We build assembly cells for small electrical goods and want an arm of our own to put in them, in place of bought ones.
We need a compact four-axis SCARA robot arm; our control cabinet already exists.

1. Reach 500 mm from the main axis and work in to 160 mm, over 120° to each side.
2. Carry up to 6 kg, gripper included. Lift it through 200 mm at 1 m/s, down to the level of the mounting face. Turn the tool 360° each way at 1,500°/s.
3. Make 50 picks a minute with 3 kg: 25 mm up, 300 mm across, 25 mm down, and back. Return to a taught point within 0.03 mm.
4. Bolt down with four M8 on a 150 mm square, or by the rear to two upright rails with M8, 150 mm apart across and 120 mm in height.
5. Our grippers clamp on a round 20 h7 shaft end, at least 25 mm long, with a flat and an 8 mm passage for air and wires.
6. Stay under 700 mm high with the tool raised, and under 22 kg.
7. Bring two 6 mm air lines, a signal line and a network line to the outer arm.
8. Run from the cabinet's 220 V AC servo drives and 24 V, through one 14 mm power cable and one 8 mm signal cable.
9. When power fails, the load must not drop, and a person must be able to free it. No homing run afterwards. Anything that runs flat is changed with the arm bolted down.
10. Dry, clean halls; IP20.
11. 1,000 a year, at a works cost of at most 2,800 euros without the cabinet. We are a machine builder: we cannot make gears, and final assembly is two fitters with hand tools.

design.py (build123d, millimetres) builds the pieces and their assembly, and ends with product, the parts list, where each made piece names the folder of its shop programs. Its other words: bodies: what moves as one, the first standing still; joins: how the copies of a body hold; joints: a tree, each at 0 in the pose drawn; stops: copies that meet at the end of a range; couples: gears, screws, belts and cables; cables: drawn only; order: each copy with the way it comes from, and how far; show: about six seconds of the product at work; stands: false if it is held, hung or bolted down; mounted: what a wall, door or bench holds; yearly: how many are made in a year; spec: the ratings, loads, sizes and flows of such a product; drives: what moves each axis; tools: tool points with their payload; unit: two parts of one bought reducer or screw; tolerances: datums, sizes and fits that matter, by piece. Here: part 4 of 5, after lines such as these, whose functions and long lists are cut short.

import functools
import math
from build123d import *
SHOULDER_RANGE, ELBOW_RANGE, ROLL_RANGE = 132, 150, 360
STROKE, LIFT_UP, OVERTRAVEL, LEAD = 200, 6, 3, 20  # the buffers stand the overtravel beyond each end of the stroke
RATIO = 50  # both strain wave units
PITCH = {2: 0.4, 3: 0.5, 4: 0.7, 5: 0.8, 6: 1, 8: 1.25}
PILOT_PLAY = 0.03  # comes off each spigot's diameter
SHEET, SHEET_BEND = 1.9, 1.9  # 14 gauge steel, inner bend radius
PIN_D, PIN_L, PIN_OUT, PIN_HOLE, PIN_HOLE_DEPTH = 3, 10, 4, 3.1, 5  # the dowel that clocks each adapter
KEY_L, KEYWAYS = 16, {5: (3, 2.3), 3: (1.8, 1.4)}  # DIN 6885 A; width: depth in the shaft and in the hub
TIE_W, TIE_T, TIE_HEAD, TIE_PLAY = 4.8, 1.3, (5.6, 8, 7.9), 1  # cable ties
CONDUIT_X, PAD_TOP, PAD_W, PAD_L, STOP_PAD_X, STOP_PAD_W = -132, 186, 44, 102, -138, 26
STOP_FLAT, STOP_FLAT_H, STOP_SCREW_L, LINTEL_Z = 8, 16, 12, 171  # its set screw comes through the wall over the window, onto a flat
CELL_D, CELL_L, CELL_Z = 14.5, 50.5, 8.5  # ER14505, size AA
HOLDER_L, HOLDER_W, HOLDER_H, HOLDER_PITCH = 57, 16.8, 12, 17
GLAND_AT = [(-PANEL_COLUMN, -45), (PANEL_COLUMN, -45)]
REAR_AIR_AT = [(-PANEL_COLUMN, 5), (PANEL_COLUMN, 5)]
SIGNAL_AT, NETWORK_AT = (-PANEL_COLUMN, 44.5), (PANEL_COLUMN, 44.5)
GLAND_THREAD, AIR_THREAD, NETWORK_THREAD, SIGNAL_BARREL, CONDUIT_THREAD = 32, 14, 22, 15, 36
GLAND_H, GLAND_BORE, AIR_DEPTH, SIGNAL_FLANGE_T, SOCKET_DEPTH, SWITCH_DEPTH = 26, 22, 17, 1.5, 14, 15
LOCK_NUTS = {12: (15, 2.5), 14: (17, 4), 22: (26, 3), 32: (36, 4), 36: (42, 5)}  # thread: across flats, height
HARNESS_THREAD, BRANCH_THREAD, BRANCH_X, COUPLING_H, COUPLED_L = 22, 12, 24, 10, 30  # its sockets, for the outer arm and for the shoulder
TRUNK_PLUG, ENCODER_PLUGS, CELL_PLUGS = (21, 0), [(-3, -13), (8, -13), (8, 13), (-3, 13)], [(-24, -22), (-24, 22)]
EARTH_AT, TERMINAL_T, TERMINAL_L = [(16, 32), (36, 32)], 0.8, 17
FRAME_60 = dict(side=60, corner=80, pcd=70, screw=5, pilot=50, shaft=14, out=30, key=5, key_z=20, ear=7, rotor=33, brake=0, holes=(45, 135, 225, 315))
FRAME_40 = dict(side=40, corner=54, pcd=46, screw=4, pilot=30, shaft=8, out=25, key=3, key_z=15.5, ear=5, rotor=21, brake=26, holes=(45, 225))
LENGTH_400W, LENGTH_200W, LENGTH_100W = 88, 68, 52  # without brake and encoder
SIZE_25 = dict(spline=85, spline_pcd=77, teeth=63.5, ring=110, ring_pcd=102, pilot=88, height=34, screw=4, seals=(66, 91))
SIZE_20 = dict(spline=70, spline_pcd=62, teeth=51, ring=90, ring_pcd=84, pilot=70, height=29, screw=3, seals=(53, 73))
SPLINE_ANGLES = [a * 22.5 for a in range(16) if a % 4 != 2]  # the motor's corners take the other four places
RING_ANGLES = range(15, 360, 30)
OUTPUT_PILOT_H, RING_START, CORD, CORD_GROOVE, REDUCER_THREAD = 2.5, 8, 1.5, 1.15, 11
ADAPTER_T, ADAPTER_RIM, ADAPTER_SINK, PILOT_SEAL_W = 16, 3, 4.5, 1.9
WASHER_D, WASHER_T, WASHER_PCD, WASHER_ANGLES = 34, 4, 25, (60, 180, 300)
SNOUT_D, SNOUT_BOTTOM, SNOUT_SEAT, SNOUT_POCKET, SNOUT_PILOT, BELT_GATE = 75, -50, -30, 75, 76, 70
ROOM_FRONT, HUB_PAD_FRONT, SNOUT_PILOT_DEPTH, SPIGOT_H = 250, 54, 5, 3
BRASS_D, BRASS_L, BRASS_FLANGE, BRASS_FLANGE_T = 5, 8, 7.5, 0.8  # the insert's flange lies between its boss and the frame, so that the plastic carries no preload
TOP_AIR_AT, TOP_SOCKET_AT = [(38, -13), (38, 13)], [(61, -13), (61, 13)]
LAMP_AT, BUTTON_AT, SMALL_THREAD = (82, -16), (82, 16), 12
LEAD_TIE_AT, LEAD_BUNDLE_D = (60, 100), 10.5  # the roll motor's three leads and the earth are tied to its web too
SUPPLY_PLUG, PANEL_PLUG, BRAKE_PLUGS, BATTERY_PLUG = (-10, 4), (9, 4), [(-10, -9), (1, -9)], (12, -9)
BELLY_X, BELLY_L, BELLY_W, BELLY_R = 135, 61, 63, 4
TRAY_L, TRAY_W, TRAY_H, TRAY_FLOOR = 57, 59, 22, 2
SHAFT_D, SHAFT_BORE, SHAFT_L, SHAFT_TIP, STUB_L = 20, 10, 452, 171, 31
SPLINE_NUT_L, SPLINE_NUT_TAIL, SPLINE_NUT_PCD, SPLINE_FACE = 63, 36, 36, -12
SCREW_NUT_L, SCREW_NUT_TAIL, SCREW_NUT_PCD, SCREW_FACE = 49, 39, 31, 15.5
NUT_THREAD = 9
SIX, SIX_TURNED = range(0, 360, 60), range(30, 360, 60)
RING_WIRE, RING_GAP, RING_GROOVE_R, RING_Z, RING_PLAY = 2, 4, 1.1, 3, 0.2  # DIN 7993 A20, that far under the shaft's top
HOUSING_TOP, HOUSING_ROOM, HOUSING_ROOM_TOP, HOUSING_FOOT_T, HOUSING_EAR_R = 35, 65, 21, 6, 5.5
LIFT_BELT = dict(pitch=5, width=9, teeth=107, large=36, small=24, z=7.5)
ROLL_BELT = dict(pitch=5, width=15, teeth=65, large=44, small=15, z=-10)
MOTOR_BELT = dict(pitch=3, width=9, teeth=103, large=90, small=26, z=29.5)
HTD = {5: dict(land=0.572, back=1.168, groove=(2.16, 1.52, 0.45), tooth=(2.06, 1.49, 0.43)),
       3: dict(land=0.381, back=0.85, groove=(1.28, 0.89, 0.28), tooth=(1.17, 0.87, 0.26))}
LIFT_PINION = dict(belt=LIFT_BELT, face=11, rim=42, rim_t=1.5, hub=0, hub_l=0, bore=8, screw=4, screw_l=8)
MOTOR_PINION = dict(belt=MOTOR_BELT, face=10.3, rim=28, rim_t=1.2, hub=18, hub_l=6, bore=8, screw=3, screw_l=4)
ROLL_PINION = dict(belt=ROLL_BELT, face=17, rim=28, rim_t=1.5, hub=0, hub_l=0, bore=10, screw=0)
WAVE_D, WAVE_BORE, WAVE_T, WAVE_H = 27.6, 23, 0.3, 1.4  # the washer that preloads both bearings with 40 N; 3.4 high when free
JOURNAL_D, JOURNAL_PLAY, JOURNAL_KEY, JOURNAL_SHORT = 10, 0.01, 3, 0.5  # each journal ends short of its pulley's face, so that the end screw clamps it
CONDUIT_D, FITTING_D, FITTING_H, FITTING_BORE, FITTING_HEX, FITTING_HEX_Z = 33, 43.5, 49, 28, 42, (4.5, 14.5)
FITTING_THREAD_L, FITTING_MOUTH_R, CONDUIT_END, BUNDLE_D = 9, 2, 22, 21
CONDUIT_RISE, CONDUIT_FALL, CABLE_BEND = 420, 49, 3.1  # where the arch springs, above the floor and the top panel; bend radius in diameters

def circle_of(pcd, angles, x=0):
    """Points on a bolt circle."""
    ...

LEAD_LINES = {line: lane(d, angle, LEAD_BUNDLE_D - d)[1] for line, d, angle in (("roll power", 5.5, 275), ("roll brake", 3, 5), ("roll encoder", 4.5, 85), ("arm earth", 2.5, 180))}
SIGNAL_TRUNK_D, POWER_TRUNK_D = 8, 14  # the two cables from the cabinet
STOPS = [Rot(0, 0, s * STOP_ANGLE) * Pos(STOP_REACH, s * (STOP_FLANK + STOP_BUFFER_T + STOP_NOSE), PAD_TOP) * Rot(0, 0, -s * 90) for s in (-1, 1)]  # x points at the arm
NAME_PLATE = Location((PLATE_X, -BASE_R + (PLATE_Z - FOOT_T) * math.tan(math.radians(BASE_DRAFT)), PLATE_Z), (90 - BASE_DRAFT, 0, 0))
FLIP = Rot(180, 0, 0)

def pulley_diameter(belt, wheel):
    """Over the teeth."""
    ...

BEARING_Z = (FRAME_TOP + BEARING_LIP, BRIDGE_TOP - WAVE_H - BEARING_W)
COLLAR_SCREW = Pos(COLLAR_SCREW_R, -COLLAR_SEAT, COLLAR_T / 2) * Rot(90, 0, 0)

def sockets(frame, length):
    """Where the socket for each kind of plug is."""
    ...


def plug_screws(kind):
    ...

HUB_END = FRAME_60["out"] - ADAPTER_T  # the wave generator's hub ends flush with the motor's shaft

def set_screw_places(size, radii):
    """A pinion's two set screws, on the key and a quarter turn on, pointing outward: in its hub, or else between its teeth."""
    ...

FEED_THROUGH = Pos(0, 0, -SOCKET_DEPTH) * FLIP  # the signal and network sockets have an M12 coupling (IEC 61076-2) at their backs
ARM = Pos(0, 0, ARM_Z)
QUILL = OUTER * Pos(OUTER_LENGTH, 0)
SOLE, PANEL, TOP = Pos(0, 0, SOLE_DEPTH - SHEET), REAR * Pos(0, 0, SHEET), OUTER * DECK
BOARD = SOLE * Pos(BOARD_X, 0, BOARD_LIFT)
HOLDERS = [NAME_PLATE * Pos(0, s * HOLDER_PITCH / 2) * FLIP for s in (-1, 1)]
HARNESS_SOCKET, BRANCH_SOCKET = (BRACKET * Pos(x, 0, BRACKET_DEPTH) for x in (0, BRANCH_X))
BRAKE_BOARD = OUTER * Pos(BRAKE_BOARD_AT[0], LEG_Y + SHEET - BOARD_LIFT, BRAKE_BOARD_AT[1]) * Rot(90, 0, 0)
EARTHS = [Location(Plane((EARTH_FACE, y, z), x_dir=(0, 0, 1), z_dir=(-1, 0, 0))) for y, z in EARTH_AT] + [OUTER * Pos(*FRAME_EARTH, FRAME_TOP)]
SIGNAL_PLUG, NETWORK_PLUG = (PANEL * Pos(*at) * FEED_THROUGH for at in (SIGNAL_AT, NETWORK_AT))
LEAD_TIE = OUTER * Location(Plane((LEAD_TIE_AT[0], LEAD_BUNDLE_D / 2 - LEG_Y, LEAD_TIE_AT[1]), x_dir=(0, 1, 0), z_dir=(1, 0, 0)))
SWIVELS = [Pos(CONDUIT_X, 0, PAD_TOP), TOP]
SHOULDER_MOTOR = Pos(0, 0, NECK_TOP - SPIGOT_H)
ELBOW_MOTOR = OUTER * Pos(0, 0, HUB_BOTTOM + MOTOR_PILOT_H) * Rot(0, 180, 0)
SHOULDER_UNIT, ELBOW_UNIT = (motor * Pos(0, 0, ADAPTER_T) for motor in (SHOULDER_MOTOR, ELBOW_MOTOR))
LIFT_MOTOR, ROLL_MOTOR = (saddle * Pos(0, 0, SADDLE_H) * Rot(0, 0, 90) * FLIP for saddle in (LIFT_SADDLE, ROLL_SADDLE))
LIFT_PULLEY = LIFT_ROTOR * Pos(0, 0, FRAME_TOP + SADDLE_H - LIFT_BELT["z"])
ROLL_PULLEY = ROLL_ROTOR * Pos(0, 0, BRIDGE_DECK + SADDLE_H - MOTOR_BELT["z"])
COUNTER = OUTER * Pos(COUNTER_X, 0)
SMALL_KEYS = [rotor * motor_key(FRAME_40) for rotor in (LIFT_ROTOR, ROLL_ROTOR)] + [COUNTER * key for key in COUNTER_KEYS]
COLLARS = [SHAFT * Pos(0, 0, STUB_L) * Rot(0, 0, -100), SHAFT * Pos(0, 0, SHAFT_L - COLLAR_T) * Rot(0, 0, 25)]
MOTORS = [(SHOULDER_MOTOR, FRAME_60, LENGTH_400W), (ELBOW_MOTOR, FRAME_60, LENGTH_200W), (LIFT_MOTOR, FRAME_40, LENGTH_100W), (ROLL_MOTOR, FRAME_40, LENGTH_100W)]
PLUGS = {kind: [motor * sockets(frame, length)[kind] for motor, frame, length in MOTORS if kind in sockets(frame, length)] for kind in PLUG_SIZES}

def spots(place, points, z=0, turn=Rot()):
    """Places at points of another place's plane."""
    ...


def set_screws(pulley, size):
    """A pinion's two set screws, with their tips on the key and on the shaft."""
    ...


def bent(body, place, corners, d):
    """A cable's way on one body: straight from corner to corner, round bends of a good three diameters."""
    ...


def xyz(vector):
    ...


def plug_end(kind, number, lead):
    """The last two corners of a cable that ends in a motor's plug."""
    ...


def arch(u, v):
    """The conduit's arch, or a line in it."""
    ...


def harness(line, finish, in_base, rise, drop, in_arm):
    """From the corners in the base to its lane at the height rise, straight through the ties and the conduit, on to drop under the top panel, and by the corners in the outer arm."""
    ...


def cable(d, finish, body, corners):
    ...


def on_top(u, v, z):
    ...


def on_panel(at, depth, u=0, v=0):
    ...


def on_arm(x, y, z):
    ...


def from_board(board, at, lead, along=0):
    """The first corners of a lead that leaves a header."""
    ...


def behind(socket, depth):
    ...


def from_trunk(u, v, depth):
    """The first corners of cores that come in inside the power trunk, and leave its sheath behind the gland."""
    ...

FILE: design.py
def from_plug(socket, lead, u=0, v=0):
    """The first corners of a line that leaves a plug behind the rear panel."""
    return [(socket * Pos(u, v, COUPLED_L + z)).position for z in (0, lead)]


def from_fitting(at, start, depth):
    return [on_panel(at, start), on_panel(at, depth)]


def tied_to_leg(line, before, after):
    """The two corners between which a lead runs straight through the tie on the right leg."""
    return [(LEAD_TIE * Pos(*LEAD_LINES[line], z)).position for z in (-before, after)]


def from_holder(number, lead):
    return [(HOLDERS[number] * Pos(HOLDER_L / 2 + x, 0, CELL_Z)).position for x in (0, lead)]


def to_fitting(at, drop, depth):
    """The last corners of a line that turns up into a fitting of the top panel."""
    return [on_top(*at, -drop), on_top(*at, -depth)]


def to_earth(number, lead):
    return [(EARTHS[number] * Pos(x, 0, 2.6)).position for x in (TERMINAL_L + lead, TERMINAL_L - 5)]


POWER, ENCODER, AIR_LINE, EARTH, WIRE = "orange plastic", "green plastic", "light blue plastic", "yellow plastic", "black plastic"
cables = [
    {"d": CONDUIT_D, "finish": "#3c3c3e plastic", "through": bent("base", SWIVELS[0], [(0, 0, CONDUIT_END), (0, 0, CONDUIT_RISE - PAD_TOP)], 0)
     + arch(0, 0) + bent("outer arm", TOP, [(0, 0, CONDUIT_FALL), (0, 0, CONDUIT_END)], 0)},
    cable(1.2, "grey plastic", "base", [on_panel(SIGNAL_AT, -5.5, 0, 9), on_panel(SIGNAL_AT, -5.5, 0, 21), on_panel(SIGNAL_AT, -3, 9, 21), on_panel(SIGNAL_AT, -2, 9, 11)]),  # the dust cap's tether
    # motor power
    cable(POWER_TRUNK_D, POWER, "base", [on_panel(GLAND_AT[1], 4 - GLAND_H), behind(HARNESS_SOCKET, 0)]),
    cable(5.5, POWER, "base", from_trunk(-4, 0, 16) + [behind(BRANCH_SOCKET, 10), behind(BRANCH_SOCKET, 0)]),
    cable(5.5, POWER, "base", from_plug(BRANCH_SOCKET, 33) + [(-43, -1, 73), (-63, -29, 165), (-36, -54, 161)] + plug_end("Motor", 0, 30)),
    harness("elbow power", POWER, from_plug(HARNESS_SOCKET, 26, -3, -3) + [(-50, -30, 91)], 109, 45, [on_arm(60, -33, 67)] + plug_end("Motor", 1, 21)),
    harness("lift power", POWER, from_plug(HARNESS_SOCKET, 25, 3, -3) + [(-47, -14, 78)], 90, 47, plug_end("Motor", 2, 25)),
    harness("roll power", POWER, from_plug(HARNESS_SOCKET, 21, -3, 3) + [(-53, -53, 106)], 109, 60,
            tied_to_leg("roll power", 9, 5) + [on_arm(91, -35, 95)] + plug_end("Motor", 3, 8)),
    # encoders and their cells; the loops let the bottom plate down and the hatch out
    cable(SIGNAL_TRUNK_D, ENCODER, "base", from_fitting(GLAND_AT[0], 4 - GLAND_H, 68) + [(40, 38, 45), (35, -28, 52)] + from_board(BOARD, TRUNK_PLUG, 35)[::-1]),
    cable(4.5, ENCODER, "base", from_board(BOARD, ENCODER_PLUGS[1], 26) + [(33, -32, 36), (10, -43, 92)] + plug_end("Encoder", 0, 29)),
    harness("elbow encoder", ENCODER, from_board(BOARD, ENCODER_PLUGS[0], 56) + [(-5, 10, 68), (-39, 25, 76)], 97, 62,
            [on_arm(34, -28, 49)] + plug_end("Encoder", 1, 16)),
    harness("lift encoder", ENCODER, from_board(BOARD, ENCODER_PLUGS[3], 48) + [(-18, 43, 73), (-31, 45, 102)], 110, 53,
            [on_arm(31, 1, 92)] + plug_end("Encoder", 2, 11)),
    harness("roll encoder", ENCODER, from_board(BOARD, ENCODER_PLUGS[2], 42) + [(-11, 43, 73), (-17, 49, 109)], 114, 49,
            [on_arm(22, -4, 58)] + tied_to_leg("roll encoder", 41, 11) + [on_arm(92, -36, 119)] + plug_end("Encoder", 3, 6)),
    cable(2, WIRE, "base", from_holder(0, 11) + [(41, -30, 24), (-7, 15, 26)] + from_board(BOARD, CELL_PLUGS[0], 18)[::-1]),
    cable(2, WIRE, "base", from_holder(1, 9) + [(37, -25, 32), (27, 11, 26)] + from_board(BOARD, CELL_PLUGS[1], 18)[::-1]),
    # brakes, release button and lamp
    harness("brake", WIRE, from_plug(HARNESS_SOCKET, 18, 3, 3) + [(-37, -20, 96)], 111, 58, [on_arm(32, 4, 75)] + from_board(BRAKE_BOARD, SUPPLY_PLUG, 16)[::-1]),
    cable(3, WIRE, "outer arm", from_board(BRAKE_BOARD, BRAKE_PLUGS[1], 23) + plug_end("Brake", 0, 17)),
    cable(3, WIRE, "outer arm", from_board(BRAKE_BOARD, BRAKE_PLUGS[0], 26) + [on_arm(33, -22, 95)] + tied_to_leg("roll brake", 18, 29) + plug_end("Brake", 1, 7)),
    cable(3, WIRE, "outer arm", from_board(BRAKE_BOARD, PANEL_PLUG, 19, -2.5) + [on_arm(55, 18, 120)] + to_fitting(BUTTON_AT, 24, SWITCH_DEPTH)),
    cable(3, WIRE, "outer arm", from_board(BRAKE_BOARD, PANEL_PLUG, 19, 2.5) + [on_arm(64, 4, 128)] + to_fitting(LAMP_AT, 29, SWITCH_DEPTH)),
    # the release battery's lead; its loop in the tray lets the hatch down
    cable(2, WIRE, "outer arm", from_board(BRAKE_BOARD, BATTERY_PLUG, 8)
          + [on_arm(52, 26, -20), on_arm(52, -20, -20), on_arm(68, -20, -20), on_arm(68, 20, -20), on_arm(BELLY_X - TRAY_L / 2, 20, -20)]),
    # earth
    cable(2.5, EARTH, "base", from_trunk(0, -5, 19) + [(-120, 10, 28), (-54, 49, 27), (-69, 46, 75)] + to_earth(0, 12)),
    harness("arm earth", EARTH, to_earth(1, 9)[::-1] + [(-131, 19, 81)], 117, 65,
            [on_arm(24, -33, 78)] + tied_to_leg("arm earth", 6, 10) + [on_arm(75, -33, 65)] + to_earth(2, 11)),
    # the user's air, signals and network
    harness("left air", AIR_LINE, from_fitting(REAR_AIR_AT[0], AIR_DEPTH - 12, 125) + [(-50, 14, 145), (-95, 9, 118)], 117, 60,
            [on_arm(16, 15, 69)] + to_fitting(TOP_AIR_AT[1], 61, AIR_DEPTH - 12)),
    harness("right air", AIR_LINE, from_fitting(REAR_AIR_AT[1], AIR_DEPTH - 12, 123) + [(-62, -40, 147), (-105, -19, 118)], 118, 66,
            [on_arm(15, -2, 61)] + to_fitting(TOP_AIR_AT[0], 65, AIR_DEPTH - 12)),
    harness("signals", "grey plastic", from_plug(SIGNAL_PLUG, 77) + [(-50, 27, 105)], 120, 60, [on_arm(33, 23, 78)] + to_fitting(TOP_SOCKET_AT[1], 29, SOCKET_DEPTH)),
    harness("network", "blue plastic", from_plug(NETWORK_PLUG, 70) + [(-50, -25, 105)], 112, 59, [on_arm(46, -2, 75)] + to_fitting(TOP_SOCKET_AT[0], 28, SOCKET_DEPTH)),
]


# ================================================================ Pieces
def made(folder, material, finish, **more):
    return {"folder": folder, "material": material, "finish": finish, **more}


def bought(name, material, finish, grams, threads=(), **more):
    return {"bought": name, "material": material, "finish": finish, "grams": grams, **({"threads": list(threads)} if threads else {}), **more}


def threads(d, places, length, male=False, pitch=None):
    """Threads that run down from each place."""
    return [{"male": male, "d": d, "pitch": pitch or PITCH[d], "from": xyz(p.position), "to": xyz((p * Pos(0, 0, -length)).position)} for p in places]


def bush(d, length, pitch):
    return threads(d, [Pos()], length, True, pitch)


def panel_nut(d, pitch):
    return bought(f"lock nut M{d} x {pitch}", "brass C360", "nickel", round(d * d / 80), threads(d, [Pos(0, 0, -SHEET)], LOCK_NUTS[d][1], pitch=pitch))


def servo(axis, name, frame, length, grams):
    """grams: of stator, encoder, rotor and brake."""
    screws = {kind: threads(2, spots(socket, plug_screws(kind)), 4.5) for kind, socket in sockets(frame, length).items()}
    shaft_end = threads(4, [Pos(0, 0, frame["out"])], 10) if frame is FRAME_60 else ()
    name = f"AC servo motor {name} 220 V 3000 rpm, {frame['side']} mm flange, with shaft seal{', 24 V 6 W holding brake' * bool(frame['brake'])} and 17 bit absolute encoder"
    return {f"{axis} motor stator": bought(name, "aluminium 6061-T6", "black paint", grams[0], screws["Motor"]),
            f"{axis} motor encoder": bought(name, "PBT-GF30", "black plastic", grams[1], screws["Encoder"]),
            f"{axis} motor rotor": bought(name, "steel C45", "steel", grams[2], shaft_end),
            **({f"{axis} motor brake": bought(name, "mild steel S235", "black paint", grams[3], screws["Brake"])} if frame["brake"] else {})}


def reducer(axis, number, size, grams):
    name = f"strain wave reducer, hat type, size {number}, {RATIO}:1, with crossed roller bearing"
    holes = (threads(size["screw"], spots(Pos(), circle_of(size["spline_pcd"], SPLINE_ANGLES), 0, FLIP), REDUCER_THREAD),
             threads(size["screw"], spots(Pos(), circle_of(size["ring_pcd"], RING_ANGLES), size["height"]), size["height"] - RING_START),
             threads(3, spots(Pos(), circle_of(WASHER_PCD, WASHER_ANGLES), HUB_END), 8))
    return {f"{axis} {part}": bought(name, "alloy steel 42CrMo4", "steel", mass, tapped_holes)
            for part, mass, tapped_holes in zip(("circular spline", "flexspline and bearing ring", "wave generator"), grams, holes)}


def coupling_thread(thread, place=Pos()):
    return threads(thread, [place * Pos(0, 0, COUPLING_H)], COUPLING_H - 2, True, 1)


def cable_plug(kind, thread, grams):
    return bought(f"keyed cable plug M{thread} x 1, {kind}", "PBT-GF30", "black plastic", grams, threads(thread, [Pos(0, 0, COUPLING_H)], COUPLING_H - 3, pitch=1))


def power_connector(name, kind, thread, grams):
    return {f"{name} socket": bought(f"keyed panel socket M{thread} x 1, {kind}", "zinc", "nickel", grams, bush(thread, SOCKET_DEPTH, 1) + coupling_thread(thread)),
            f"{name} socket nut": panel_nut(thread, 1),
            f"{name} plug": cable_plug(kind, thread, grams)}


def belt_piece(belt, grams):
    return bought(f"timing belt HTD {belt['teeth'] * belt['pitch']}-{belt['pitch']}M-{belt['width']}, {belt['pitch']} mm pitch", "rubber CR", "black rubber", grams)


def pulley_piece(size, grams):
    belt = size["belt"]
    outside = (size["hub"] or pulley_diameter(belt, "small") - 2 * HTD[belt["pitch"]]["groove"][0]) / 2
    return bought(f"timing pulley HTD {belt['pitch']}M, {belt['small']} teeth, flanged, bore {size['bore']} with keyway", "aluminium 7075-T6", "aluminium", grams,
                  threads(size["screw"], set_screw_places(size, (outside, outside)), outside - size["bore"] / 2))


WHITE, BLUE, ALLOY, CASTING, PLATE = "#dcd9dc", "#1a5fd0", "aluminium 6061-T6", "aluminium A356", "steel DC01"
SPLINE_SET = "ball screw spline 20 x 20, hollow, with both nuts on support bearings"
# Locked screws are bought with a dry, pre-applied epoxy coat (DIN 267-27), which is safe beside ABS. Those that clamp ABS go in dry, or have a nylon patch.
STANDARD = {
    "ISO4762 M2x8": ["Plug screw"],
    "ISO4762 M3x10 12.9": ["Wave generator screw, thread lock"],
    "ISO4762 M3x20 12.9": ["Elbow spline screw", "Elbow output screw"],
    "ISO4762 M4x10": ["Earth screw", "Harness leg screw, thread lock", "Countershaft end screw, thread lock"],
    "ISO4762 M4x12": ["End cap screw"],  # fitted dry
    "ISO4762 M4x12 12.9": ["Motor shaft screw, thread lock", "Stop collar screw, thread lock", "Ball screw nut screw", "Small motor screw, thread lock"],
    "ISO4762 M4x16 12.9": ["Spline nut screw", "Screw nut housing screw", "Stroke stop tube screw", "Tensioner screw"],
    "ISO4762 M4x20 12.9": ["Shoulder spline screw", "Shoulder output screw"],
    "ISO4762 M4x30 12.9": ["Shoulder adapter screw"],
    "ISO4762 M4x40": ["Cover rim screw, nylon patch"],
    "ISO4762 M5x10 12.9": ["Elbow stop screw, thread lock"],
    "ISO4762 M5x12 12.9": ["Spline nut pulley screw, thread lock"],
    "ISO4762 M5x16 12.9": ["Main motor screw", "Screw nut pulley screw, thread lock"],
    "ISO4762 M5x35 12.9": ["Elbow adapter screw"],
    "ISO7380 M3x6": ["Board screw", "Battery hatch screw, nylon patch"],
    "ISO7380 M3x10": ["Spline nut cover screw"],
    "ISO7380 M4x8": ["Bottom plate screw, thread lock", "Rear panel screw, thread lock", "Top panel screw, thread lock", "Bearing retainer screw, thread lock", "Tie bracket screw, thread lock"],
    "ISO7380 M4x10": ["Cover screw"],
    "ISO7045 M2x5": ["Name plate screw", "Signal socket screw"],
    "ISO4026 M3x4": ["Roll motor pulley set screw, thread lock"],
    "ISO4026 M4x8": ["Lift motor pulley set screw, thread lock"],
    f"ISO4026 M6x{STOP_SCREW_L}": ["Shoulder stop set screw, thread lock"],
    f"ISO2338 {PIN_D}x{PIN_L}": ["Adapter dowel"],
    "ISO7089 M4": ["Tensioner washer"],
    "DIN137 M4": ["Cover spring washer"],
    "CLINCH M4": ["Harness leg nut"],
    "STANDOFF M3x8": ["Board standoff"],
    "BEARING 6001": ["Countershaft bearing inner ring", "Countershaft bearing outer ring"],
    f"ORING {FRAME_60['pilot']}x{CORD}": ["Motor pilot O-ring"],
    **{f"ORING {inside}x{CORD}": [f"{axis} {side} O-ring"] for axis, size in (("Shoulder", SIZE_25), ("Elbow", SIZE_20)) for side, inside in zip(("input", "output"), size["seals"])},
}
# Covers and panels have stainless screws; the steel screws of class 12.9 are zinc flake coated (ISO 10683) where they show, and blackened elsewhere.
FINISHES = {**dict.fromkeys(("Rear panel screw, thread lock", "End cap screw", "Cover screw", "Top panel screw, thread lock", "Spline nut cover screw", "Battery hatch screw, nylon patch"), "stainless steel"),
            **dict.fromkeys(("Stop collar screw, thread lock", "Shoulder output screw"), "zinc flake steel")}
pieces = {
    "Base": made("base", CASTING, f"{WHITE} paint"),
    "Name plate": made("name_plate", "aluminium 5052-H32", f"{WHITE} paint"),
    "Shoulder stop post": made("stop_post", "alloy steel 42CrMo4", "nickel"),
    "Shoulder stop buffer": made("stop_buffer", "TPU", f"{WHITE} plastic"),
    "Bottom plate": made("bottom_plate", PLATE, "zinc steel"),
    "Encoder battery board": made("battery_board", "FR4", "green"),
    "Brake board": made("brake_board", "FR4", "green"),
    "Rear panel": made("rear_panel", PLATE, f"{WHITE} paint"),
    "Connector bracket": made("connector_bracket", PLATE, "zinc steel"),
    "Shoulder adapter": made("shoulder_adapter", ALLOY, "aluminium"),
    "Elbow adapter": made("elbow_adapter", ALLOY, "aluminium"),
    "Wave generator plate": made("wave_generator_plate", "free-cutting steel 11SMnPb30", "blackened steel"),
    "Inner arm": made("inner_arm", "aluminium 6063-T6", f"{WHITE} paint"),
    "End cap": made("end_cap", "ABS", f"{BLUE} plastic"),
    "Elbow stop": made("elbow_stop", "steel C45", "nickel"),
    "Elbow stop buffer": made("elbow_buffer", "TPU", f"{WHITE} plastic"),
    "Outer arm frame": made("outer_arm_frame", CASTING, f"{BLUE} paint"),
    "Cover": made("cover", "ABS V0", f"{WHITE} plastic"),
    "Cover foot": made("cover_foot", "ABS V0", f"{WHITE} plastic"),
    "Spline nut cover": made("nut_cover", "ABS", f"{BLUE} plastic"),
    "Left harness leg": made("left_harness_leg", PLATE, "zinc steel"),
    "Right harness leg": made("right_harness_leg", PLATE, "zinc steel"),
    "Top panel": made("top_panel", PLATE, f"{WHITE} paint"),
    "Stop collar": made("stop_collar", "steel C45", "nickel"),
    "Stroke buffer": made("stroke_buffer", "rubber NBR", "#c8c6c8 rubber"),
    "Spline nut pulley": made("spline_nut_pulley", ALLOY, "aluminium"),
    "Screw nut pulley": made("screw_nut_pulley", ALLOY, "aluminium"),
    "Screw nut housing": made("screw_nut_housing", ALLOY, "aluminium"),
    "Stroke stop tube": made("stroke_stop_tube", ALLOY, "aluminium"),
    "Motor saddle": made("motor_saddle", ALLOY, "aluminium"),
    "Countershaft housing": made("countershaft_housing", ALLOY, "aluminium"),
    "Countershaft": made("countershaft", "steel C45", "blackened steel"),
    "Bearing retainer": made("bearing_retainer", PLATE, "zinc steel"),
    "Countershaft pulley": made("countershaft_pulley", ALLOY, "aluminium"),
    "Tie bracket": made("tie_bracket", PLATE, "zinc steel"),
    "Battery hatch": made("battery_hatch", PLATE, f"{BLUE} paint"),
    "Countershaft end washer": made("countershaft_end_washer", "free-cutting steel 11SMnPb30", "blackened steel"),
    **servo("Shoulder", "400 W 1.27 N m", FRAME_60, LENGTH_400W, (900, 100, 300)),
    **servo("Elbow", "200 W 0.64 N m", FRAME_60, LENGTH_200W, (600, 100, 200)),
    **servo("Lift", "100 W 0.32 N m", FRAME_40, LENGTH_100W, (300, 60, 90, 190)),
    **servo("Roll", "100 W 0.32 N m", FRAME_40, LENGTH_100W, (300, 60, 90, 190)),
    **reducer("Shoulder", 25, SIZE_25, (560, 660, 200)),
    **reducer("Elbow", 20, SIZE_20, (330, 390, 140)),
    **{name: bought(f"parallel key DIN 6885 A {width} x {width} x {KEY_L}", "steel C45", "steel", grams) for name, width, grams in (("Motor key", FRAME_60["key"], 3), ("Pulley key", JOURNAL_KEY, 1))},
    "Motor plug": bought("keyed servo power plug, right angle, 4 poles, 250 V 9 A", "PBT-GF30", "black plastic", 6),
    "Encoder plug": bought("keyed servo encoder plug, right angle, 9 poles, 30 V 1 A", "PBT-GF30", "black plastic", 5),
    "Brake plug": bought("keyed servo brake plug, right angle, 2 poles, 30 V 2 A", "PBT-GF30", "black plastic", 4),
    **power_connector("Harness", "17 poles, 250 V 7 A", HARNESS_THREAD, 30),
    **power_connector("Shoulder power", "3 poles and earth, 630 V 12 A", BRANCH_THREAD, 12),
    "Ball screw spline shaft": bought(SPLINE_SET, "steel C45", "steel", 800),
    "Spline nut": bought(SPLINE_SET, "bearing steel 100Cr6", "steel", 300, threads(5, spots(Pos(), circle_of(SPLINE_NUT_PCD, SIX), SPLINE_FACE), NUT_THREAD)),
    "Ball screw nut": bought(SPLINE_SET, "bearing steel 100Cr6", "steel", 300, threads(5, spots(Pos(), circle_of(SCREW_NUT_PCD, SIX), SCREW_FACE, FLIP), NUT_THREAD)),
    "Spline nut support bearing": bought(SPLINE_SET, "bearing steel 100Cr6", "steel", 180),
    "Ball screw nut support bearing": bought(SPLINE_SET, "bearing steel 100Cr6", "steel", 180),
    "Snap ring": bought(f"round wire snap ring DIN 7993 A{SHAFT_D}, on a shaft {SHAFT_D}, wire {RING_WIRE}", "spring steel", "steel", 1.44),
    "Lift belt": belt_piece(LIFT_BELT, 17),
    "Roll belt": belt_piece(ROLL_BELT, 17),
    "Roll motor belt": belt_piece(MOTOR_BELT, 7),
    "Lift motor pulley": pulley_piece(LIFT_PINION, 38),
    "Roll motor pulley": pulley_piece(MOTOR_PINION, 18),
    "Countershaft pinion pulley": pulley_piece(ROLL_PINION, 17),
    "Countershaft wave washer": bought(f"wave spring washer for bearing 6001, {WAVE_D} x {WAVE_BORE} x {WAVE_T}, 40 N", "spring steel", "steel", 0.431, flexible=True),
    "Cover insert": bought(f"flanged brass heat-set insert M4 x {BRASS_L}", "brass C360", "brass", 0.6, threads(4, [Pos()], BRASS_L)),
    "Encoder cell": bought("lithium cell ER14505 3.6 V 2.4 Ah", "mild steel S235", "purple plastic", 18),
    "Cell holder": bought("battery clip 1 x AA, with contacts, leads and latching plug", "ABS", "black plastic", 5),
    "Release battery": bought("battery holder 3 x 9 V block in series, with spring contacts, lead and latching plug, and three alkaline blocks 6LR61", "mild steel S235", "black plastic", 160),
    "Earth terminal": bought("ring terminal M4, 1.5 mm2", "copper", "tin", 1),
    "Earth lock washer": bought("serrated lock washer DIN 6798 A 4.3", "spring steel", "zinc steel", 0.3),  # drawn without its teeth
    "Cable gland": bought("brass cable gland M32 x 1.5", "brass C360", "nickel", 75, bush(GLAND_THREAD, 8, 1.5)),
    "Signal gland insert": bought(f"reducing insert for cable gland M32, for {SIGNAL_TRUNK_D} mm cable", "rubber NBR", "black rubber", 6),
    "Power gland insert": bought(f"reducing insert for cable gland M32, for {POWER_TRUNK_D} mm cable", "rubber NBR", "black rubber", 5),
    "Gland nut": panel_nut(GLAND_THREAD, 1.5),
    "Air bulkhead": bought("push-in bulkhead union for 6 mm tube, M14 x 1", "brass C360", "nickel", 20, bush(AIR_THREAD, 14, 1)),
    "Air bulkhead nut": panel_nut(AIR_THREAD, 1),
    "Signal socket": bought("circular feed-through socket with square flange, 17 poles, M12 x 1 at its back", "zinc", "nickel", 22,
                            threads(SIGNAL_BARREL, [Pos(0, 0, 7)], 5, True, 1) + coupling_thread(SMALL_THREAD, FEED_THROUGH)),
    "Signal plug": cable_plug("A-coded, 17 poles, 30 V 1.5 A", SMALL_THREAD, 12),
    "Signal socket cap": bought("screw-on dust cap for circular socket", "zinc", "nickel", 4, threads(SIGNAL_BARREL, [Pos(0, 0, 7)], 4.5, pitch=1)),
    "Network socket": bought("RJ45 feed-through socket M22 x 1, M12 x 1 at its back", "zinc", "nickel", 26, bush(NETWORK_THREAD, SOCKET_DEPTH, 1) + coupling_thread(SMALL_THREAD, FEED_THROUGH)),
    "Network plug": cable_plug("X-coded, 8 poles, 50 V 0.5 A", SMALL_THREAD, 12),
    "Network socket nut": panel_nut(NETWORK_THREAD, 1),
    "Conduit swivel": bought("swivel fitting M36 x 1.5 for 33 mm conduit", "brass C360", "nickel", 70, bush(CONDUIT_THREAD, FITTING_THREAD_L, 1.5)),
    "Conduit sleeve": bought("swivel fitting M36 x 1.5 for 33 mm conduit", "PA6", "black plastic", 22),
    **{f"{name} cable tie": bought(f"nylon cable tie {TIE_W} wide, 220 N, closed round a {bundle} mm bundle and its bracket", "pa66", "natural white nylon", grams)
       for name, bundle, grams in (("Harness", BUNDLE_D, 1), ("Lead", LEAD_BUNDLE_D, 0.7))},
    "Conduit nut": panel_nut(CONDUIT_THREAD, 1.5),
    "User socket": bought("circular panel socket M12 x 1, rear mounting", "brass C360", "blackened steel", 12, threads(SMALL_THREAD, [Pos(0, 0, 15)], 15 + SHEET, True, 1)),
    "Servo lamp": bought("LED pilot lamp 24 V 0.5 W, M12 x 1", "PC", "#d02020 plastic", 5, bush(SMALL_THREAD, SWITCH_DEPTH, 1)),
    "Brake release button": bought("momentary changeover push button 24 V 2 A, M12 x 1", "brass C360", "blackened steel", 12, bush(SMALL_THREAD, SWITCH_DEPTH, 1)),
    "Top panel nut": panel_nut(SMALL_THREAD, 1),
    **{name: {"bought": size, **({"finish": FINISHES[name]} if name in FINISHES else {})} for size, names in STANDARD.items() for name in names},
}


# ================================================================ Order of assembly
def copies(name, *span):
    """One copy by its number, or all from the first number to the last."""
    return [f"{name}-{k}" for k in range(span[0], span[-1] + 1)] if span else [f"{name}-1"]


def put(names, way=None, travel=30):
    return {"put": [names] if isinstance(names, str) else names, **({"from": xyz(way), "travel": travel} if way else {})}


def group(name, *steps):
    return {"group": name, "steps": list(steps)}


def hook_in(name, ahead, rise):
    """A mount is lowered further ahead, where its belt's loop is wide enough for the pinion's flange, and is slid back into it."""
    return {"put": [name], "path": [[ahead, 0, 0], [0, 0, rise]]}


def out_of(place, sign=1):
    return (place * Pos(0, 0, sign)).position - place.position


def motor(axis):
    return [f"{name}-1" for part in ("stator", "brake", "encoder", "rotor") if (name := f"{axis} motor {part}") in pieces]


def unit(axis):
    return [f"{axis} {part}-1" for part in ("circular spline", "flexspline and bearing ring", "wave generator")]


def plug_in(motor):
    """The plugs of the motor of that number, and their screws."""
    every = [(kind, k + 1, place) for kind in PLUGS for k, place in enumerate(PLUGS[kind])]
    own = [(n, kind, k, place) for n, (kind, k, place) in enumerate(every, 1) if k + len(MOTORS) - len(PLUGS[kind]) == motor]
    way = out_of(own[0][3])
    plugs, screws = [f"{kind} plug-{k}" for _, kind, k, _ in own], [screw for n, *_ in own for screw in copies("Plug screw", 2 * n - 1, 2 * n)]
    return [{"put": names, "path": [xyz(way * out), [0, 0, 130]]} if motor > 1 else put(names, way, out) for names, out in ((plugs, 6), (screws, 13))]


def tighten(name, pulley, size):
    """The two set screws of a pinion."""
    return [put(copies(name, k), out_of(place), 40) for k, place in enumerate(set_screws(pulley, size), 1)]


def tied(names):
    return {"put": names, "in_place": "tied"}


def earth(way, *span):
    return [put(copies(f"Earth {part}", *span), way) for part in ("terminal", "lock washer", "screw")]


def key_in(number):
    return put(copies("Pulley key", number), out_of(SMALL_KEYS[number - 1] * Rot(0, 90, 0)), 5)


def lock_mount(number):
    """The mount is drawn back with a spring balance, and its four screws are tightened."""
    return [put(copies(f"Tensioner {part}", 4 * number - 3, 4 * number), ABOVE) for part in ("washer", "screw")]


def wave_generator_plate(number, way):
    return [put(copies("Wave generator plate", number), way), put(copies("Motor shaft screw, thread lock", number), way), put(copies("Wave generator screw, thread lock", 3 * number - 2, 3 * number), way)]


ABOVE, BELOW, AHEAD, BEHIND, RAISED, SUNK = (0, 0, 1), (0, 0, -1), (1, 0, 0), (-1, 0, 0), out_of(TOP), out_of(TOP, -1)
# The drives' bolt circles have the pre-applied epoxy thread lock too, and get 1.5 N m (M3), 3.5 N m (M4) or 6.5 N m (M5); the reducers are greased before they are closed.
# The belts are set to 30 N a run (lift), 145 N (roll) and 40 N (roll motor). At the roll's peak of 9 N m its two belts pull 257 and 71 N,
# so both return runs stay taut, and the motor's shaft stays under its 78 N.
order = [
    put("Base-1"),
    group("shoulder motor", put(motor("Shoulder")), put("Motor key-1", AHEAD), put("Motor pilot O-ring-1", ABOVE, 35)),
    # each adapter gets its dowel while it lies bare on the press's anvil
    group("shoulder adapter", put("Shoulder adapter-1"), put("Adapter dowel-1", BELOW)),
    group("shoulder drive", put(unit("Shoulder")), put("Shoulder input O-ring-1", BELOW), put("@shoulder adapter", BELOW), put(copies("Shoulder spline screw", 1, 12), BELOW),
          put("@shoulder motor", BELOW, 40), put(copies("Main motor screw", 1, 4), BELOW, 120), *wave_generator_plate(1, ABOVE), put("Shoulder output O-ring-1", ABOVE)),
    put("@shoulder drive", ABOVE, 120), put(copies("Shoulder adapter screw", 1, 12), BELOW, 215),
    put(copies("Shoulder stop post", 1, 2), ABOVE), put(copies("Shoulder stop set screw, thread lock", 1, 2), BEHIND),
    *[put(f"Shoulder stop buffer-{k}", out_of(stop * Rot(0, 90, 0)), 10) for k, stop in enumerate(STOPS, 1)],
    put("Inner arm-1", ABOVE, 60), put(copies("Shoulder output screw", 1, 12), ABOVE),
    put("Elbow stop-1", ABOVE), put(copies("Elbow stop screw, thread lock", 1, 2), BELOW, 65), put("Elbow stop buffer-1", (0, -1, 0)), put("Elbow stop buffer-2", (0, 1, 0)),
    group("elbow adapter", put("Elbow adapter-1"), put("Adapter dowel-2", ABOVE)),
    group("elbow reducer", put(unit("Elbow")), put("Elbow input O-ring-1", ABOVE), put("@elbow adapter", ABOVE), put(copies("Elbow spline screw", 1, 12), ABOVE)),
    group("elbow motor", put(motor("Elbow")), put("Motor key-2", BEHIND), put("Motor pilot O-ring-2", BELOW, 35)),
    # the ball screw nut never leaves its shaft; only the spline nut, whose balls are caged, is drawn off
    group("quill", put(["Ball screw spline shaft-1", "Ball screw nut-1", "Ball screw nut support bearing-1"]), put("Screw nut housing-1", BELOW, 170), put(copies("Ball screw nut screw", 1, 2), ABOVE),
          put("Screw nut pulley-1", BELOW, 150), put(copies("Screw nut pulley screw, thread lock", 1, 6), BELOW), put("Lift belt-1", BELOW, 150),
          put("Stroke stop tube-1", ABOVE, 290), put(copies("Stroke stop tube screw", 1, 4), ABOVE, 100), put("Stroke buffer-2", ABOVE, 220),
          # the collar is slid down while the ring is snapped in, and is then drawn up over it
          put("Stop collar-2", ABOVE), put("Snap ring-1", ABOVE, 10), put("Stop collar screw, thread lock-2", out_of(COLLARS[1] * COLLAR_SCREW))),
    group("lift drive", put(motor("Lift")), key_in(1), put("Motor saddle-1", BELOW, 35), put(copies("Small motor screw, thread lock", 1, 2), ABOVE, 110),
          put("Lift motor pulley-1", BELOW), *tighten("Lift motor pulley set screw, thread lock", LIFT_PULLEY, LIFT_PINION)),
    group("roll pinion", put("Roll motor pulley-1"), {"put": ["Roll motor belt-1"], "path": [[-7, 0, 0], [0, 0, -20]]}),
    group("roll motor", put(motor("Roll")), key_in(2), put("Motor saddle-2", BELOW, 35), put(copies("Small motor screw, thread lock", 3, 4), ABOVE, 110),
          put("@roll pinion", BELOW), *tighten("Roll motor pulley set screw, thread lock", ROLL_PULLEY, MOTOR_PINION)),
    group("countershaft", put("Countershaft-1"), put(["Countershaft bearing inner ring-1", "Countershaft bearing outer ring-1"], BELOW, 45),
          put(["Countershaft bearing inner ring-2", "Countershaft bearing outer ring-2"], ABOVE, 40), key_in(3), key_in(4)),
    group("bridge", put("Countershaft housing-1"), put("@countershaft", ABOVE, 65), put("Countershaft wave washer-1", ABOVE), put("Bearing retainer-1", ABOVE),
          put(copies("Bearing retainer screw, thread lock", 1, 2), ABOVE), put("Countershaft pinion pulley-1", BELOW), put("Countershaft end washer-1", BELOW), put("Countershaft end screw, thread lock-1", BELOW)),
    group("left leg", put("Left harness leg-1"), put(copies("Harness leg nut", 1, 4), SUNK, 10), put(copies("Board standoff", 5, 8), out_of(BRAKE_BOARD, -1), 10),
          put("Brake board-1", out_of(BRAKE_BOARD)), put(copies("Board screw", 5, 8), out_of(BRAKE_BOARD))),
    group("right leg", put("Right harness leg-1"), put(copies("Harness leg nut", 5, 8), SUNK, 10)),
    # the harness comes tested, with all its plugs on: it is drawn through cover, conduit and fittings, line by line, and is tied down at both ends;
    # the elbow motor is plugged in first, while a straight driver still reaches its sockets
    group("top panel", put("Top panel-1"), put(["Conduit swivel-2", "Conduit sleeve-2"], RAISED), put("Conduit nut-1", SUNK),
          put(copies("Air bulkhead", 3, 4), RAISED), put(copies("Air bulkhead nut", 3, 4), SUNK), put(copies("User socket", 1, 2), SUNK), put(copies("Top panel nut", 1, 2), RAISED),
          put("Servo lamp-1", RAISED), put("Brake release button-1", RAISED), put(copies("Top panel nut", 3, 4), SUNK)),
    group("outer arm", put("Outer arm frame-1"), put("@elbow reducer", BELOW), put(copies("Elbow adapter screw", 1, 8), ABOVE, 75),
          put("@elbow motor", ABOVE, 100), put(copies("Main motor screw", 5, 8), ABOVE, 105), *wave_generator_plate(2, BELOW), put("Elbow output O-ring-1", BELOW), *plug_in(2),
          put(["Spline nut-1", "Spline nut support bearing-1"], ABOVE, 85), put(copies("Spline nut screw", 1, 6), ABOVE, 50),
          put("Spline nut pulley-1", ABOVE), put(copies("Spline nut pulley screw, thread lock", 1, 6), ABOVE), put("Roll belt-1", ABOVE), put("Stroke buffer-1", BELOW),
          put("@quill", ABOVE, 140), put(copies("Screw nut housing screw", 1, 4), ABOVE),
          hook_in("@lift drive", 100, 45), *lock_mount(1), hook_in("@bridge", 15, 60), *lock_mount(2),
          put("Countershaft pulley-1", ABOVE, 35), put("Countershaft end washer-2", ABOVE), put("Countershaft end screw, thread lock-2", ABOVE),
          put("@roll motor", ABOVE, 45), *lock_mount(3),
          put("Stop collar-1", BELOW, 45), put("Stop collar screw, thread lock-1", out_of(COLLARS[0] * COLLAR_SCREW)),
          put("Spline nut cover-1", BELOW, 85), put(copies("Spline nut cover screw", 1, 3), BELOW)),
    put("@outer arm", ABOVE, 70), put(copies("Elbow output screw", 1, 12), BELOW),
    *earth(ABOVE, 3),
    put(["Conduit swivel-1", "Conduit sleeve-1"], ABOVE), put("Tie bracket-1", BEHIND), put(copies("Tie bracket screw, thread lock", 1, 2), BEHIND),
    *plug_in(1), *plug_in(3), *plug_in(4),
    put("@left leg", ABOVE), put("@right leg", ABOVE), put(copies("Harness leg screw, thread lock", 1, 4), ABOVE),
    put("@top panel", RAISED), put(copies("Top panel screw, thread lock", 1, 4), RAISED),
    tied(copies("Harness cable tie", 1, 4)), tied(["Lead cable tie-1"]),
    # the battery's lead is drawn up to the brake board, and the hatch opens 80 mm on it
    group("battery hatch", put("Battery hatch-1"), put("Release battery-1", ABOVE)),
    put("@battery hatch", BELOW, 80), put(copies("Battery hatch screw, nylon patch", 1, 4), BELOW),

    # every line to the rear panel has a loop: it is plugged up and earthed 120 mm or more behind the base, and opens as far again
    group("rear panel", put("Rear panel-1"), put(copies("Cable gland", 1, 2), BEHIND), put(["Signal gland insert-1", "Power gland insert-1"], BEHIND),
          put("Connector bracket-1", AHEAD), put(copies("Gland nut", 1, 2), AHEAD, 15),
          put(["Harness socket-1", "Shoulder power socket-1"], AHEAD), put(["Harness socket nut-1", "Shoulder power socket nut-1"], BEHIND, 15), put(["Harness plug-1", "Shoulder power plug-1"], AHEAD),
          put(copies("Air bulkhead", 1, 2), BEHIND), put(copies("Air bulkhead nut", 1, 2), AHEAD), put("Network socket-1", BEHIND), put("Network socket nut-1", AHEAD),
          put("Signal socket-1", BEHIND), put(copies("Signal socket screw", 1, 4), BEHIND), put("Signal socket cap-1", BEHIND), put(["Signal plug-1", "Network plug-1"], AHEAD)),
    *earth(BEHIND, 1, 2), put("@rear panel", BEHIND, 120), put(copies("Rear panel screw, thread lock", 1, 6), BEHIND),
    # the cells' leads are dropped through the hatch and out of the foot, and the board is plugged up 80 mm below it; the hatch opens 100 mm on those leads
    group("cell hatch", put("Name plate-1"), *[put(copies(name, k), out_of(NAME_PLATE, -1)) for name in ("Cell holder", "Encoder cell") for k in (1, 2)]),
    put("@cell hatch", out_of(NAME_PLATE), 100), put(copies("Name plate screw", 1, 4), out_of(NAME_PLATE)),
    group("bottom plate", put("Bottom plate-1"), put(copies("Board standoff", 1, 4), BELOW), put("Encoder battery board-1", ABOVE), put(copies("Board screw", 1, 4), ABOVE)),
    put("@bottom plate", BELOW, 80), put(copies("Bottom plate screw, thread lock", 1, 4), BELOW),
    group("cover", put("Cover-1"), put(copies("Cover foot", 1, 4), BELOW), put(copies("Cover insert", 1, 4), BELOW)),
    put("@cover", ABOVE, 330), put(copies("Cover rim screw, nylon patch", 1, 4), BELOW, 55), put(copies("Cover spring washer", 1, 4), RAISED), put(copies("Cover screw", 1, 4), RAISED),
    put("End cap-1", BEHIND, 10), put(copies("End cap screw", 1, 4), BEHIND), put("End cap-2", AHEAD), put(copies("End cap screw", 5, 8), AHEAD),
]  # then the axes are zeroed: shoulder and elbow with a blade in their marks, the lift with its lower collar on the buffer, the roll with a square on the shaft's flat


# ================================================================ Bodies
def drive_rotor(axis, number):
    return ([f"{axis} motor rotor-1", f"{axis} wave generator-1"] + copies("Motor key", number) + copies("Wave generator plate", number)
            + copies("Motor shaft screw, thread lock", number) + copies("Wave generator screw, thread lock", 3 * number - 2, 3 * number))


def built(steps, groups):
    """All copies that these steps put."""
    return [copy for step in steps for name in step.get("put", ()) for copy in (built(groups[name[1:]], groups) if name[0] == "@" else [name])]


turning = {
    "shoulder rotor": drive_rotor("Shoulder", 1),
    "inner arm": ["Inner arm-1", "Elbow stop-1", "Shoulder flexspline and bearing ring-1", "Elbow flexspline and bearing ring-1", "Shoulder output O-ring-1", "Elbow output O-ring-1"]
    + copies("Shoulder output screw", 1, 12) + copies("Elbow output screw", 1, 12) + copies("End cap", 1, 2) + copies("End cap screw", 1, 8) + copies("Elbow stop screw, thread lock", 1, 2) + copies("Elbow stop buffer", 1, 2),
    "elbow rotor": drive_rotor("Elbow", 2),
    "spline nut": ["Spline nut-1", "Spline nut pulley-1", "Stroke buffer-1"] + copies("Spline nut pulley screw, thread lock", 1, 6),
    "shaft": ["Ball screw spline shaft-1", "Snap ring-1"] + copies("Stop collar", 1, 2) + copies("Stop collar screw, thread lock", 1, 2),
    "screw nut": ["Ball screw nut-1", "Screw nut pulley-1"] + copies("Screw nut pulley screw, thread lock", 1, 6),
    "lift rotor": ["Lift motor rotor-1", "Lift motor pulley-1", "Pulley key-1"] + copies("Lift motor pulley set screw, thread lock", 1, 2),
    "countershaft": ["Countershaft-1", "Countershaft pulley-1", "Countershaft pinion pulley-1"] + copies("Countershaft bearing inner ring", 1, 2) + copies("Pulley key", 3, 4)
    + copies("Countershaft end washer", 1, 2) + copies("Countershaft end screw, thread lock", 1, 2),
    "roll rotor": ["Roll motor rotor-1", "Roll motor pulley-1", "Pulley key-2"] + copies("Roll motor pulley set screw, thread lock", 1, 2),
}
on_outer_arm = (built([put(["@outer arm", "@left leg", "@right leg", "@top panel", "@cover", "@battery hatch"]), *plug_in(3), *plug_in(4)], {step["group"]: step["steps"] for step in order if "group" in step})
                + ["Earth terminal-3", "Earth lock washer-3", "Earth screw-3", "Lead cable tie-1"] + copies("Harness cable tie", 3, 4) + copies("Harness leg screw, thread lock", 1, 4) + copies("Top panel screw, thread lock", 1, 4)
                + copies("Cover screw", 1, 4) + copies("Cover spring washer", 1, 4) + copies("Cover rim screw, nylon patch", 1, 4) + copies("Battery hatch screw, nylon patch", 1, 4))


def fits(datums, *features):
    """What a piece's drawing asks: a point on each datum, and its close features."""
    return {"general": "ISO 2768-mK", "datums": datums, "features": list(features)}


def fit(d, z, size, x=0, **more):
    """A round feature about the upright axis at x."""
    return {"at": [x + d / 2, 0, z], "size": size, **more}


def adapter_fits(size, spigot):
    """The wave generator sits rigidly on the motor's shaft, so the motor's pilot runs true with the spline's seat."""
    rim = ADAPTER_T + ADAPTER_RIM / 2
    return fits([[FRAME_60["pilot"] / 2 + 2, 0, ADAPTER_T], [size["spline"] / 2, 0, rim]],
                fit(size["spline"], rim, "H7"), fit(FRAME_60["pilot"], ADAPTER_T / 2, "H7", position=0.02), fit(spigot - PILOT_PLAY, SPIGOT_H / 2, "js7"))


def hinge(name, on, place, **more):
    return {"name": name, "type": "hinge", "on": on, "moves": name, "at": xyz(place.position), "axis": [0, 0, 1], **more}


product = {
    "name": "SCARA robot arm",
    "yearly": 1000,
    "pieces": pieces,
    "bodies": {"base": ["Base-1"], "outer arm": [copy for copy in on_outer_arm if not any(copy in body for body in turning.values())], **turning},
    "joins": [
        *[[f"Shoulder stop buffer-{k}", f"Shoulder stop post-{k}", "glue"] for k in (1, 2)],
        *[[copy, "Elbow stop-1", "glue"] for copy in copies("Elbow stop buffer", 1, 2)],
        ["Stroke buffer-1", "Spline nut-1", "glue"], ["Stroke buffer-2", "Stroke stop tube-1", "glue"],
        *[[copy, "Name plate-1", "glue"] for copy in copies("Cell holder", 1, 2)],
        ["Release battery-1", "Battery hatch-1", "glue"],
        *[[copy, "Bottom plate-1", "press"] for copy in copies("Board standoff", 1, 4)],
        *[[copy, "Left harness leg-1", "press"] for copy in copies("Harness leg nut", 1, 4) + copies("Board standoff", 5, 8)],
        *[[copy, "Right harness leg-1", "press"] for copy in copies("Harness leg nut", 5, 8)],
        *[[copy, "Cover-1", "glue"] for copy in copies("Cover foot", 1, 4)],
        *[[f"Cover insert-{k}", f"Cover foot-{k}", "press"] for k in range(1, 5)],
        ["Adapter dowel-1", "Shoulder adapter-1", "press"], ["Adapter dowel-2", "Elbow adapter-1", "press"],
        *[[copy, "Countershaft-1", "press"] for copy in copies("Countershaft bearing inner ring", 1, 2)],
        # a gland's cap nut, drawn as one with it, squeezes its rubber insert round the cable
        ["Signal gland insert-1", "Cable gland-1", "press"], ["Power gland insert-1", "Cable gland-2", "press"],
        *[[copy, "Tie bracket-1", "tie"] for copy in copies("Harness cable tie", 1, 2)],
        *[[copy, "Right harness leg-1", "tie"] for copy in copies("Harness cable tie", 3, 4) + ["Lead cable tie-1"]],
        *[[f"Encoder cell-{k}", f"Cell holder-{k}", "clamp"] for k in (1, 2)],
        ["Snap ring-1", "Ball screw spline shaft-1", "snap"],
        *[[copy, "Ball screw spline shaft-1", "clamp"] for copy in copies("Stop collar", 1, 2)],
    ],
    "joints": [
        hinge("shoulder", "base", ARM, moves="inner arm", range=[-SHOULDER_RANGE, SHOULDER_RANGE]),
        hinge("elbow", "inner arm", ELBOW_UNIT, moves="outer arm", range=[-ELBOW_RANGE, ELBOW_RANGE]),
        hinge("roll", "outer arm", QUILL * Pos(0, 0, SNOUT_SEAT), moves="spline nut", range=[-ROLL_RANGE, ROLL_RANGE]),
        {"name": "lift", "type": "slide", "on": "spline nut", "moves": "shaft", "at": xyz((QUILL * Pos(0, 0, SNOUT_SEAT)).position), "axis": [0, 0, 1], "range": [LIFT_UP - STROKE, LIFT_UP]},
        hinge("shoulder rotor", "base", SHOULDER_MOTOR),
        hinge("elbow rotor", "outer arm", ELBOW_MOTOR),
        hinge("screw nut", "outer arm", QUILL * Pos(0, 0, HOUSING_TOP)),
        hinge("lift rotor", "outer arm", LIFT_MOTOR),
        hinge("countershaft", "outer arm", COUNTER * Pos(0, 0, BEARING_Z[0])),
        hinge("roll rotor", "outer arm", ROLL_MOTOR),
    ],
    # The controller keeps each axis in range, and the lowered shaft off the base. The buffers of shoulder and elbow meet 1.5 degrees further on.
    # They spring back from an overrun at a third of full speed with 6 kg. A faster one crushes them against their steel stops, and they are renewed.
    "stops": [{"joint": "lift", "at": LIFT_UP + OVERTRAVEL, "between": ["Stop collar-1", "Stroke buffer-1"]},
              {"joint": "lift", "at": LIFT_UP - STROKE - OVERTRAVEL, "between": ["Stop collar-2", "Stroke buffer-2"]}],
    "couples": [
        {"follows": "shoulder rotor", "drive": "shoulder", "ratio": -RATIO, "between": ["Shoulder wave generator-1", "Shoulder flexspline and bearing ring-1"], "unit": True},
        {"follows": "elbow rotor", "drive": "elbow", "ratio": RATIO, "between": ["Elbow wave generator-1", "Elbow flexspline and bearing ring-1"], "unit": True},
        # the screw nut also turns with the roll, one to one, or the shaft would rise as it turns
        {"follows": "screw nut", "drive": "lift", "ratio": -360 / LEAD, "between": ["Ball screw nut-1", "Ball screw spline shaft-1"], "unit": True},
        {"follows": "lift rotor", "drive": "screw nut", "between": ["Lift motor pulley-1", "Screw nut pulley-1"], "belt": "Lift belt-1"},
        {"follows": "countershaft", "drive": "roll", "between": ["Countershaft pinion pulley-1", "Spline nut pulley-1"], "belt": "Roll belt-1"},
        {"follows": "roll rotor", "drive": "countershaft", "between": ["Roll motor pulley-1", "Countershaft pulley-1"], "belt": "Roll motor belt-1"},
    ],
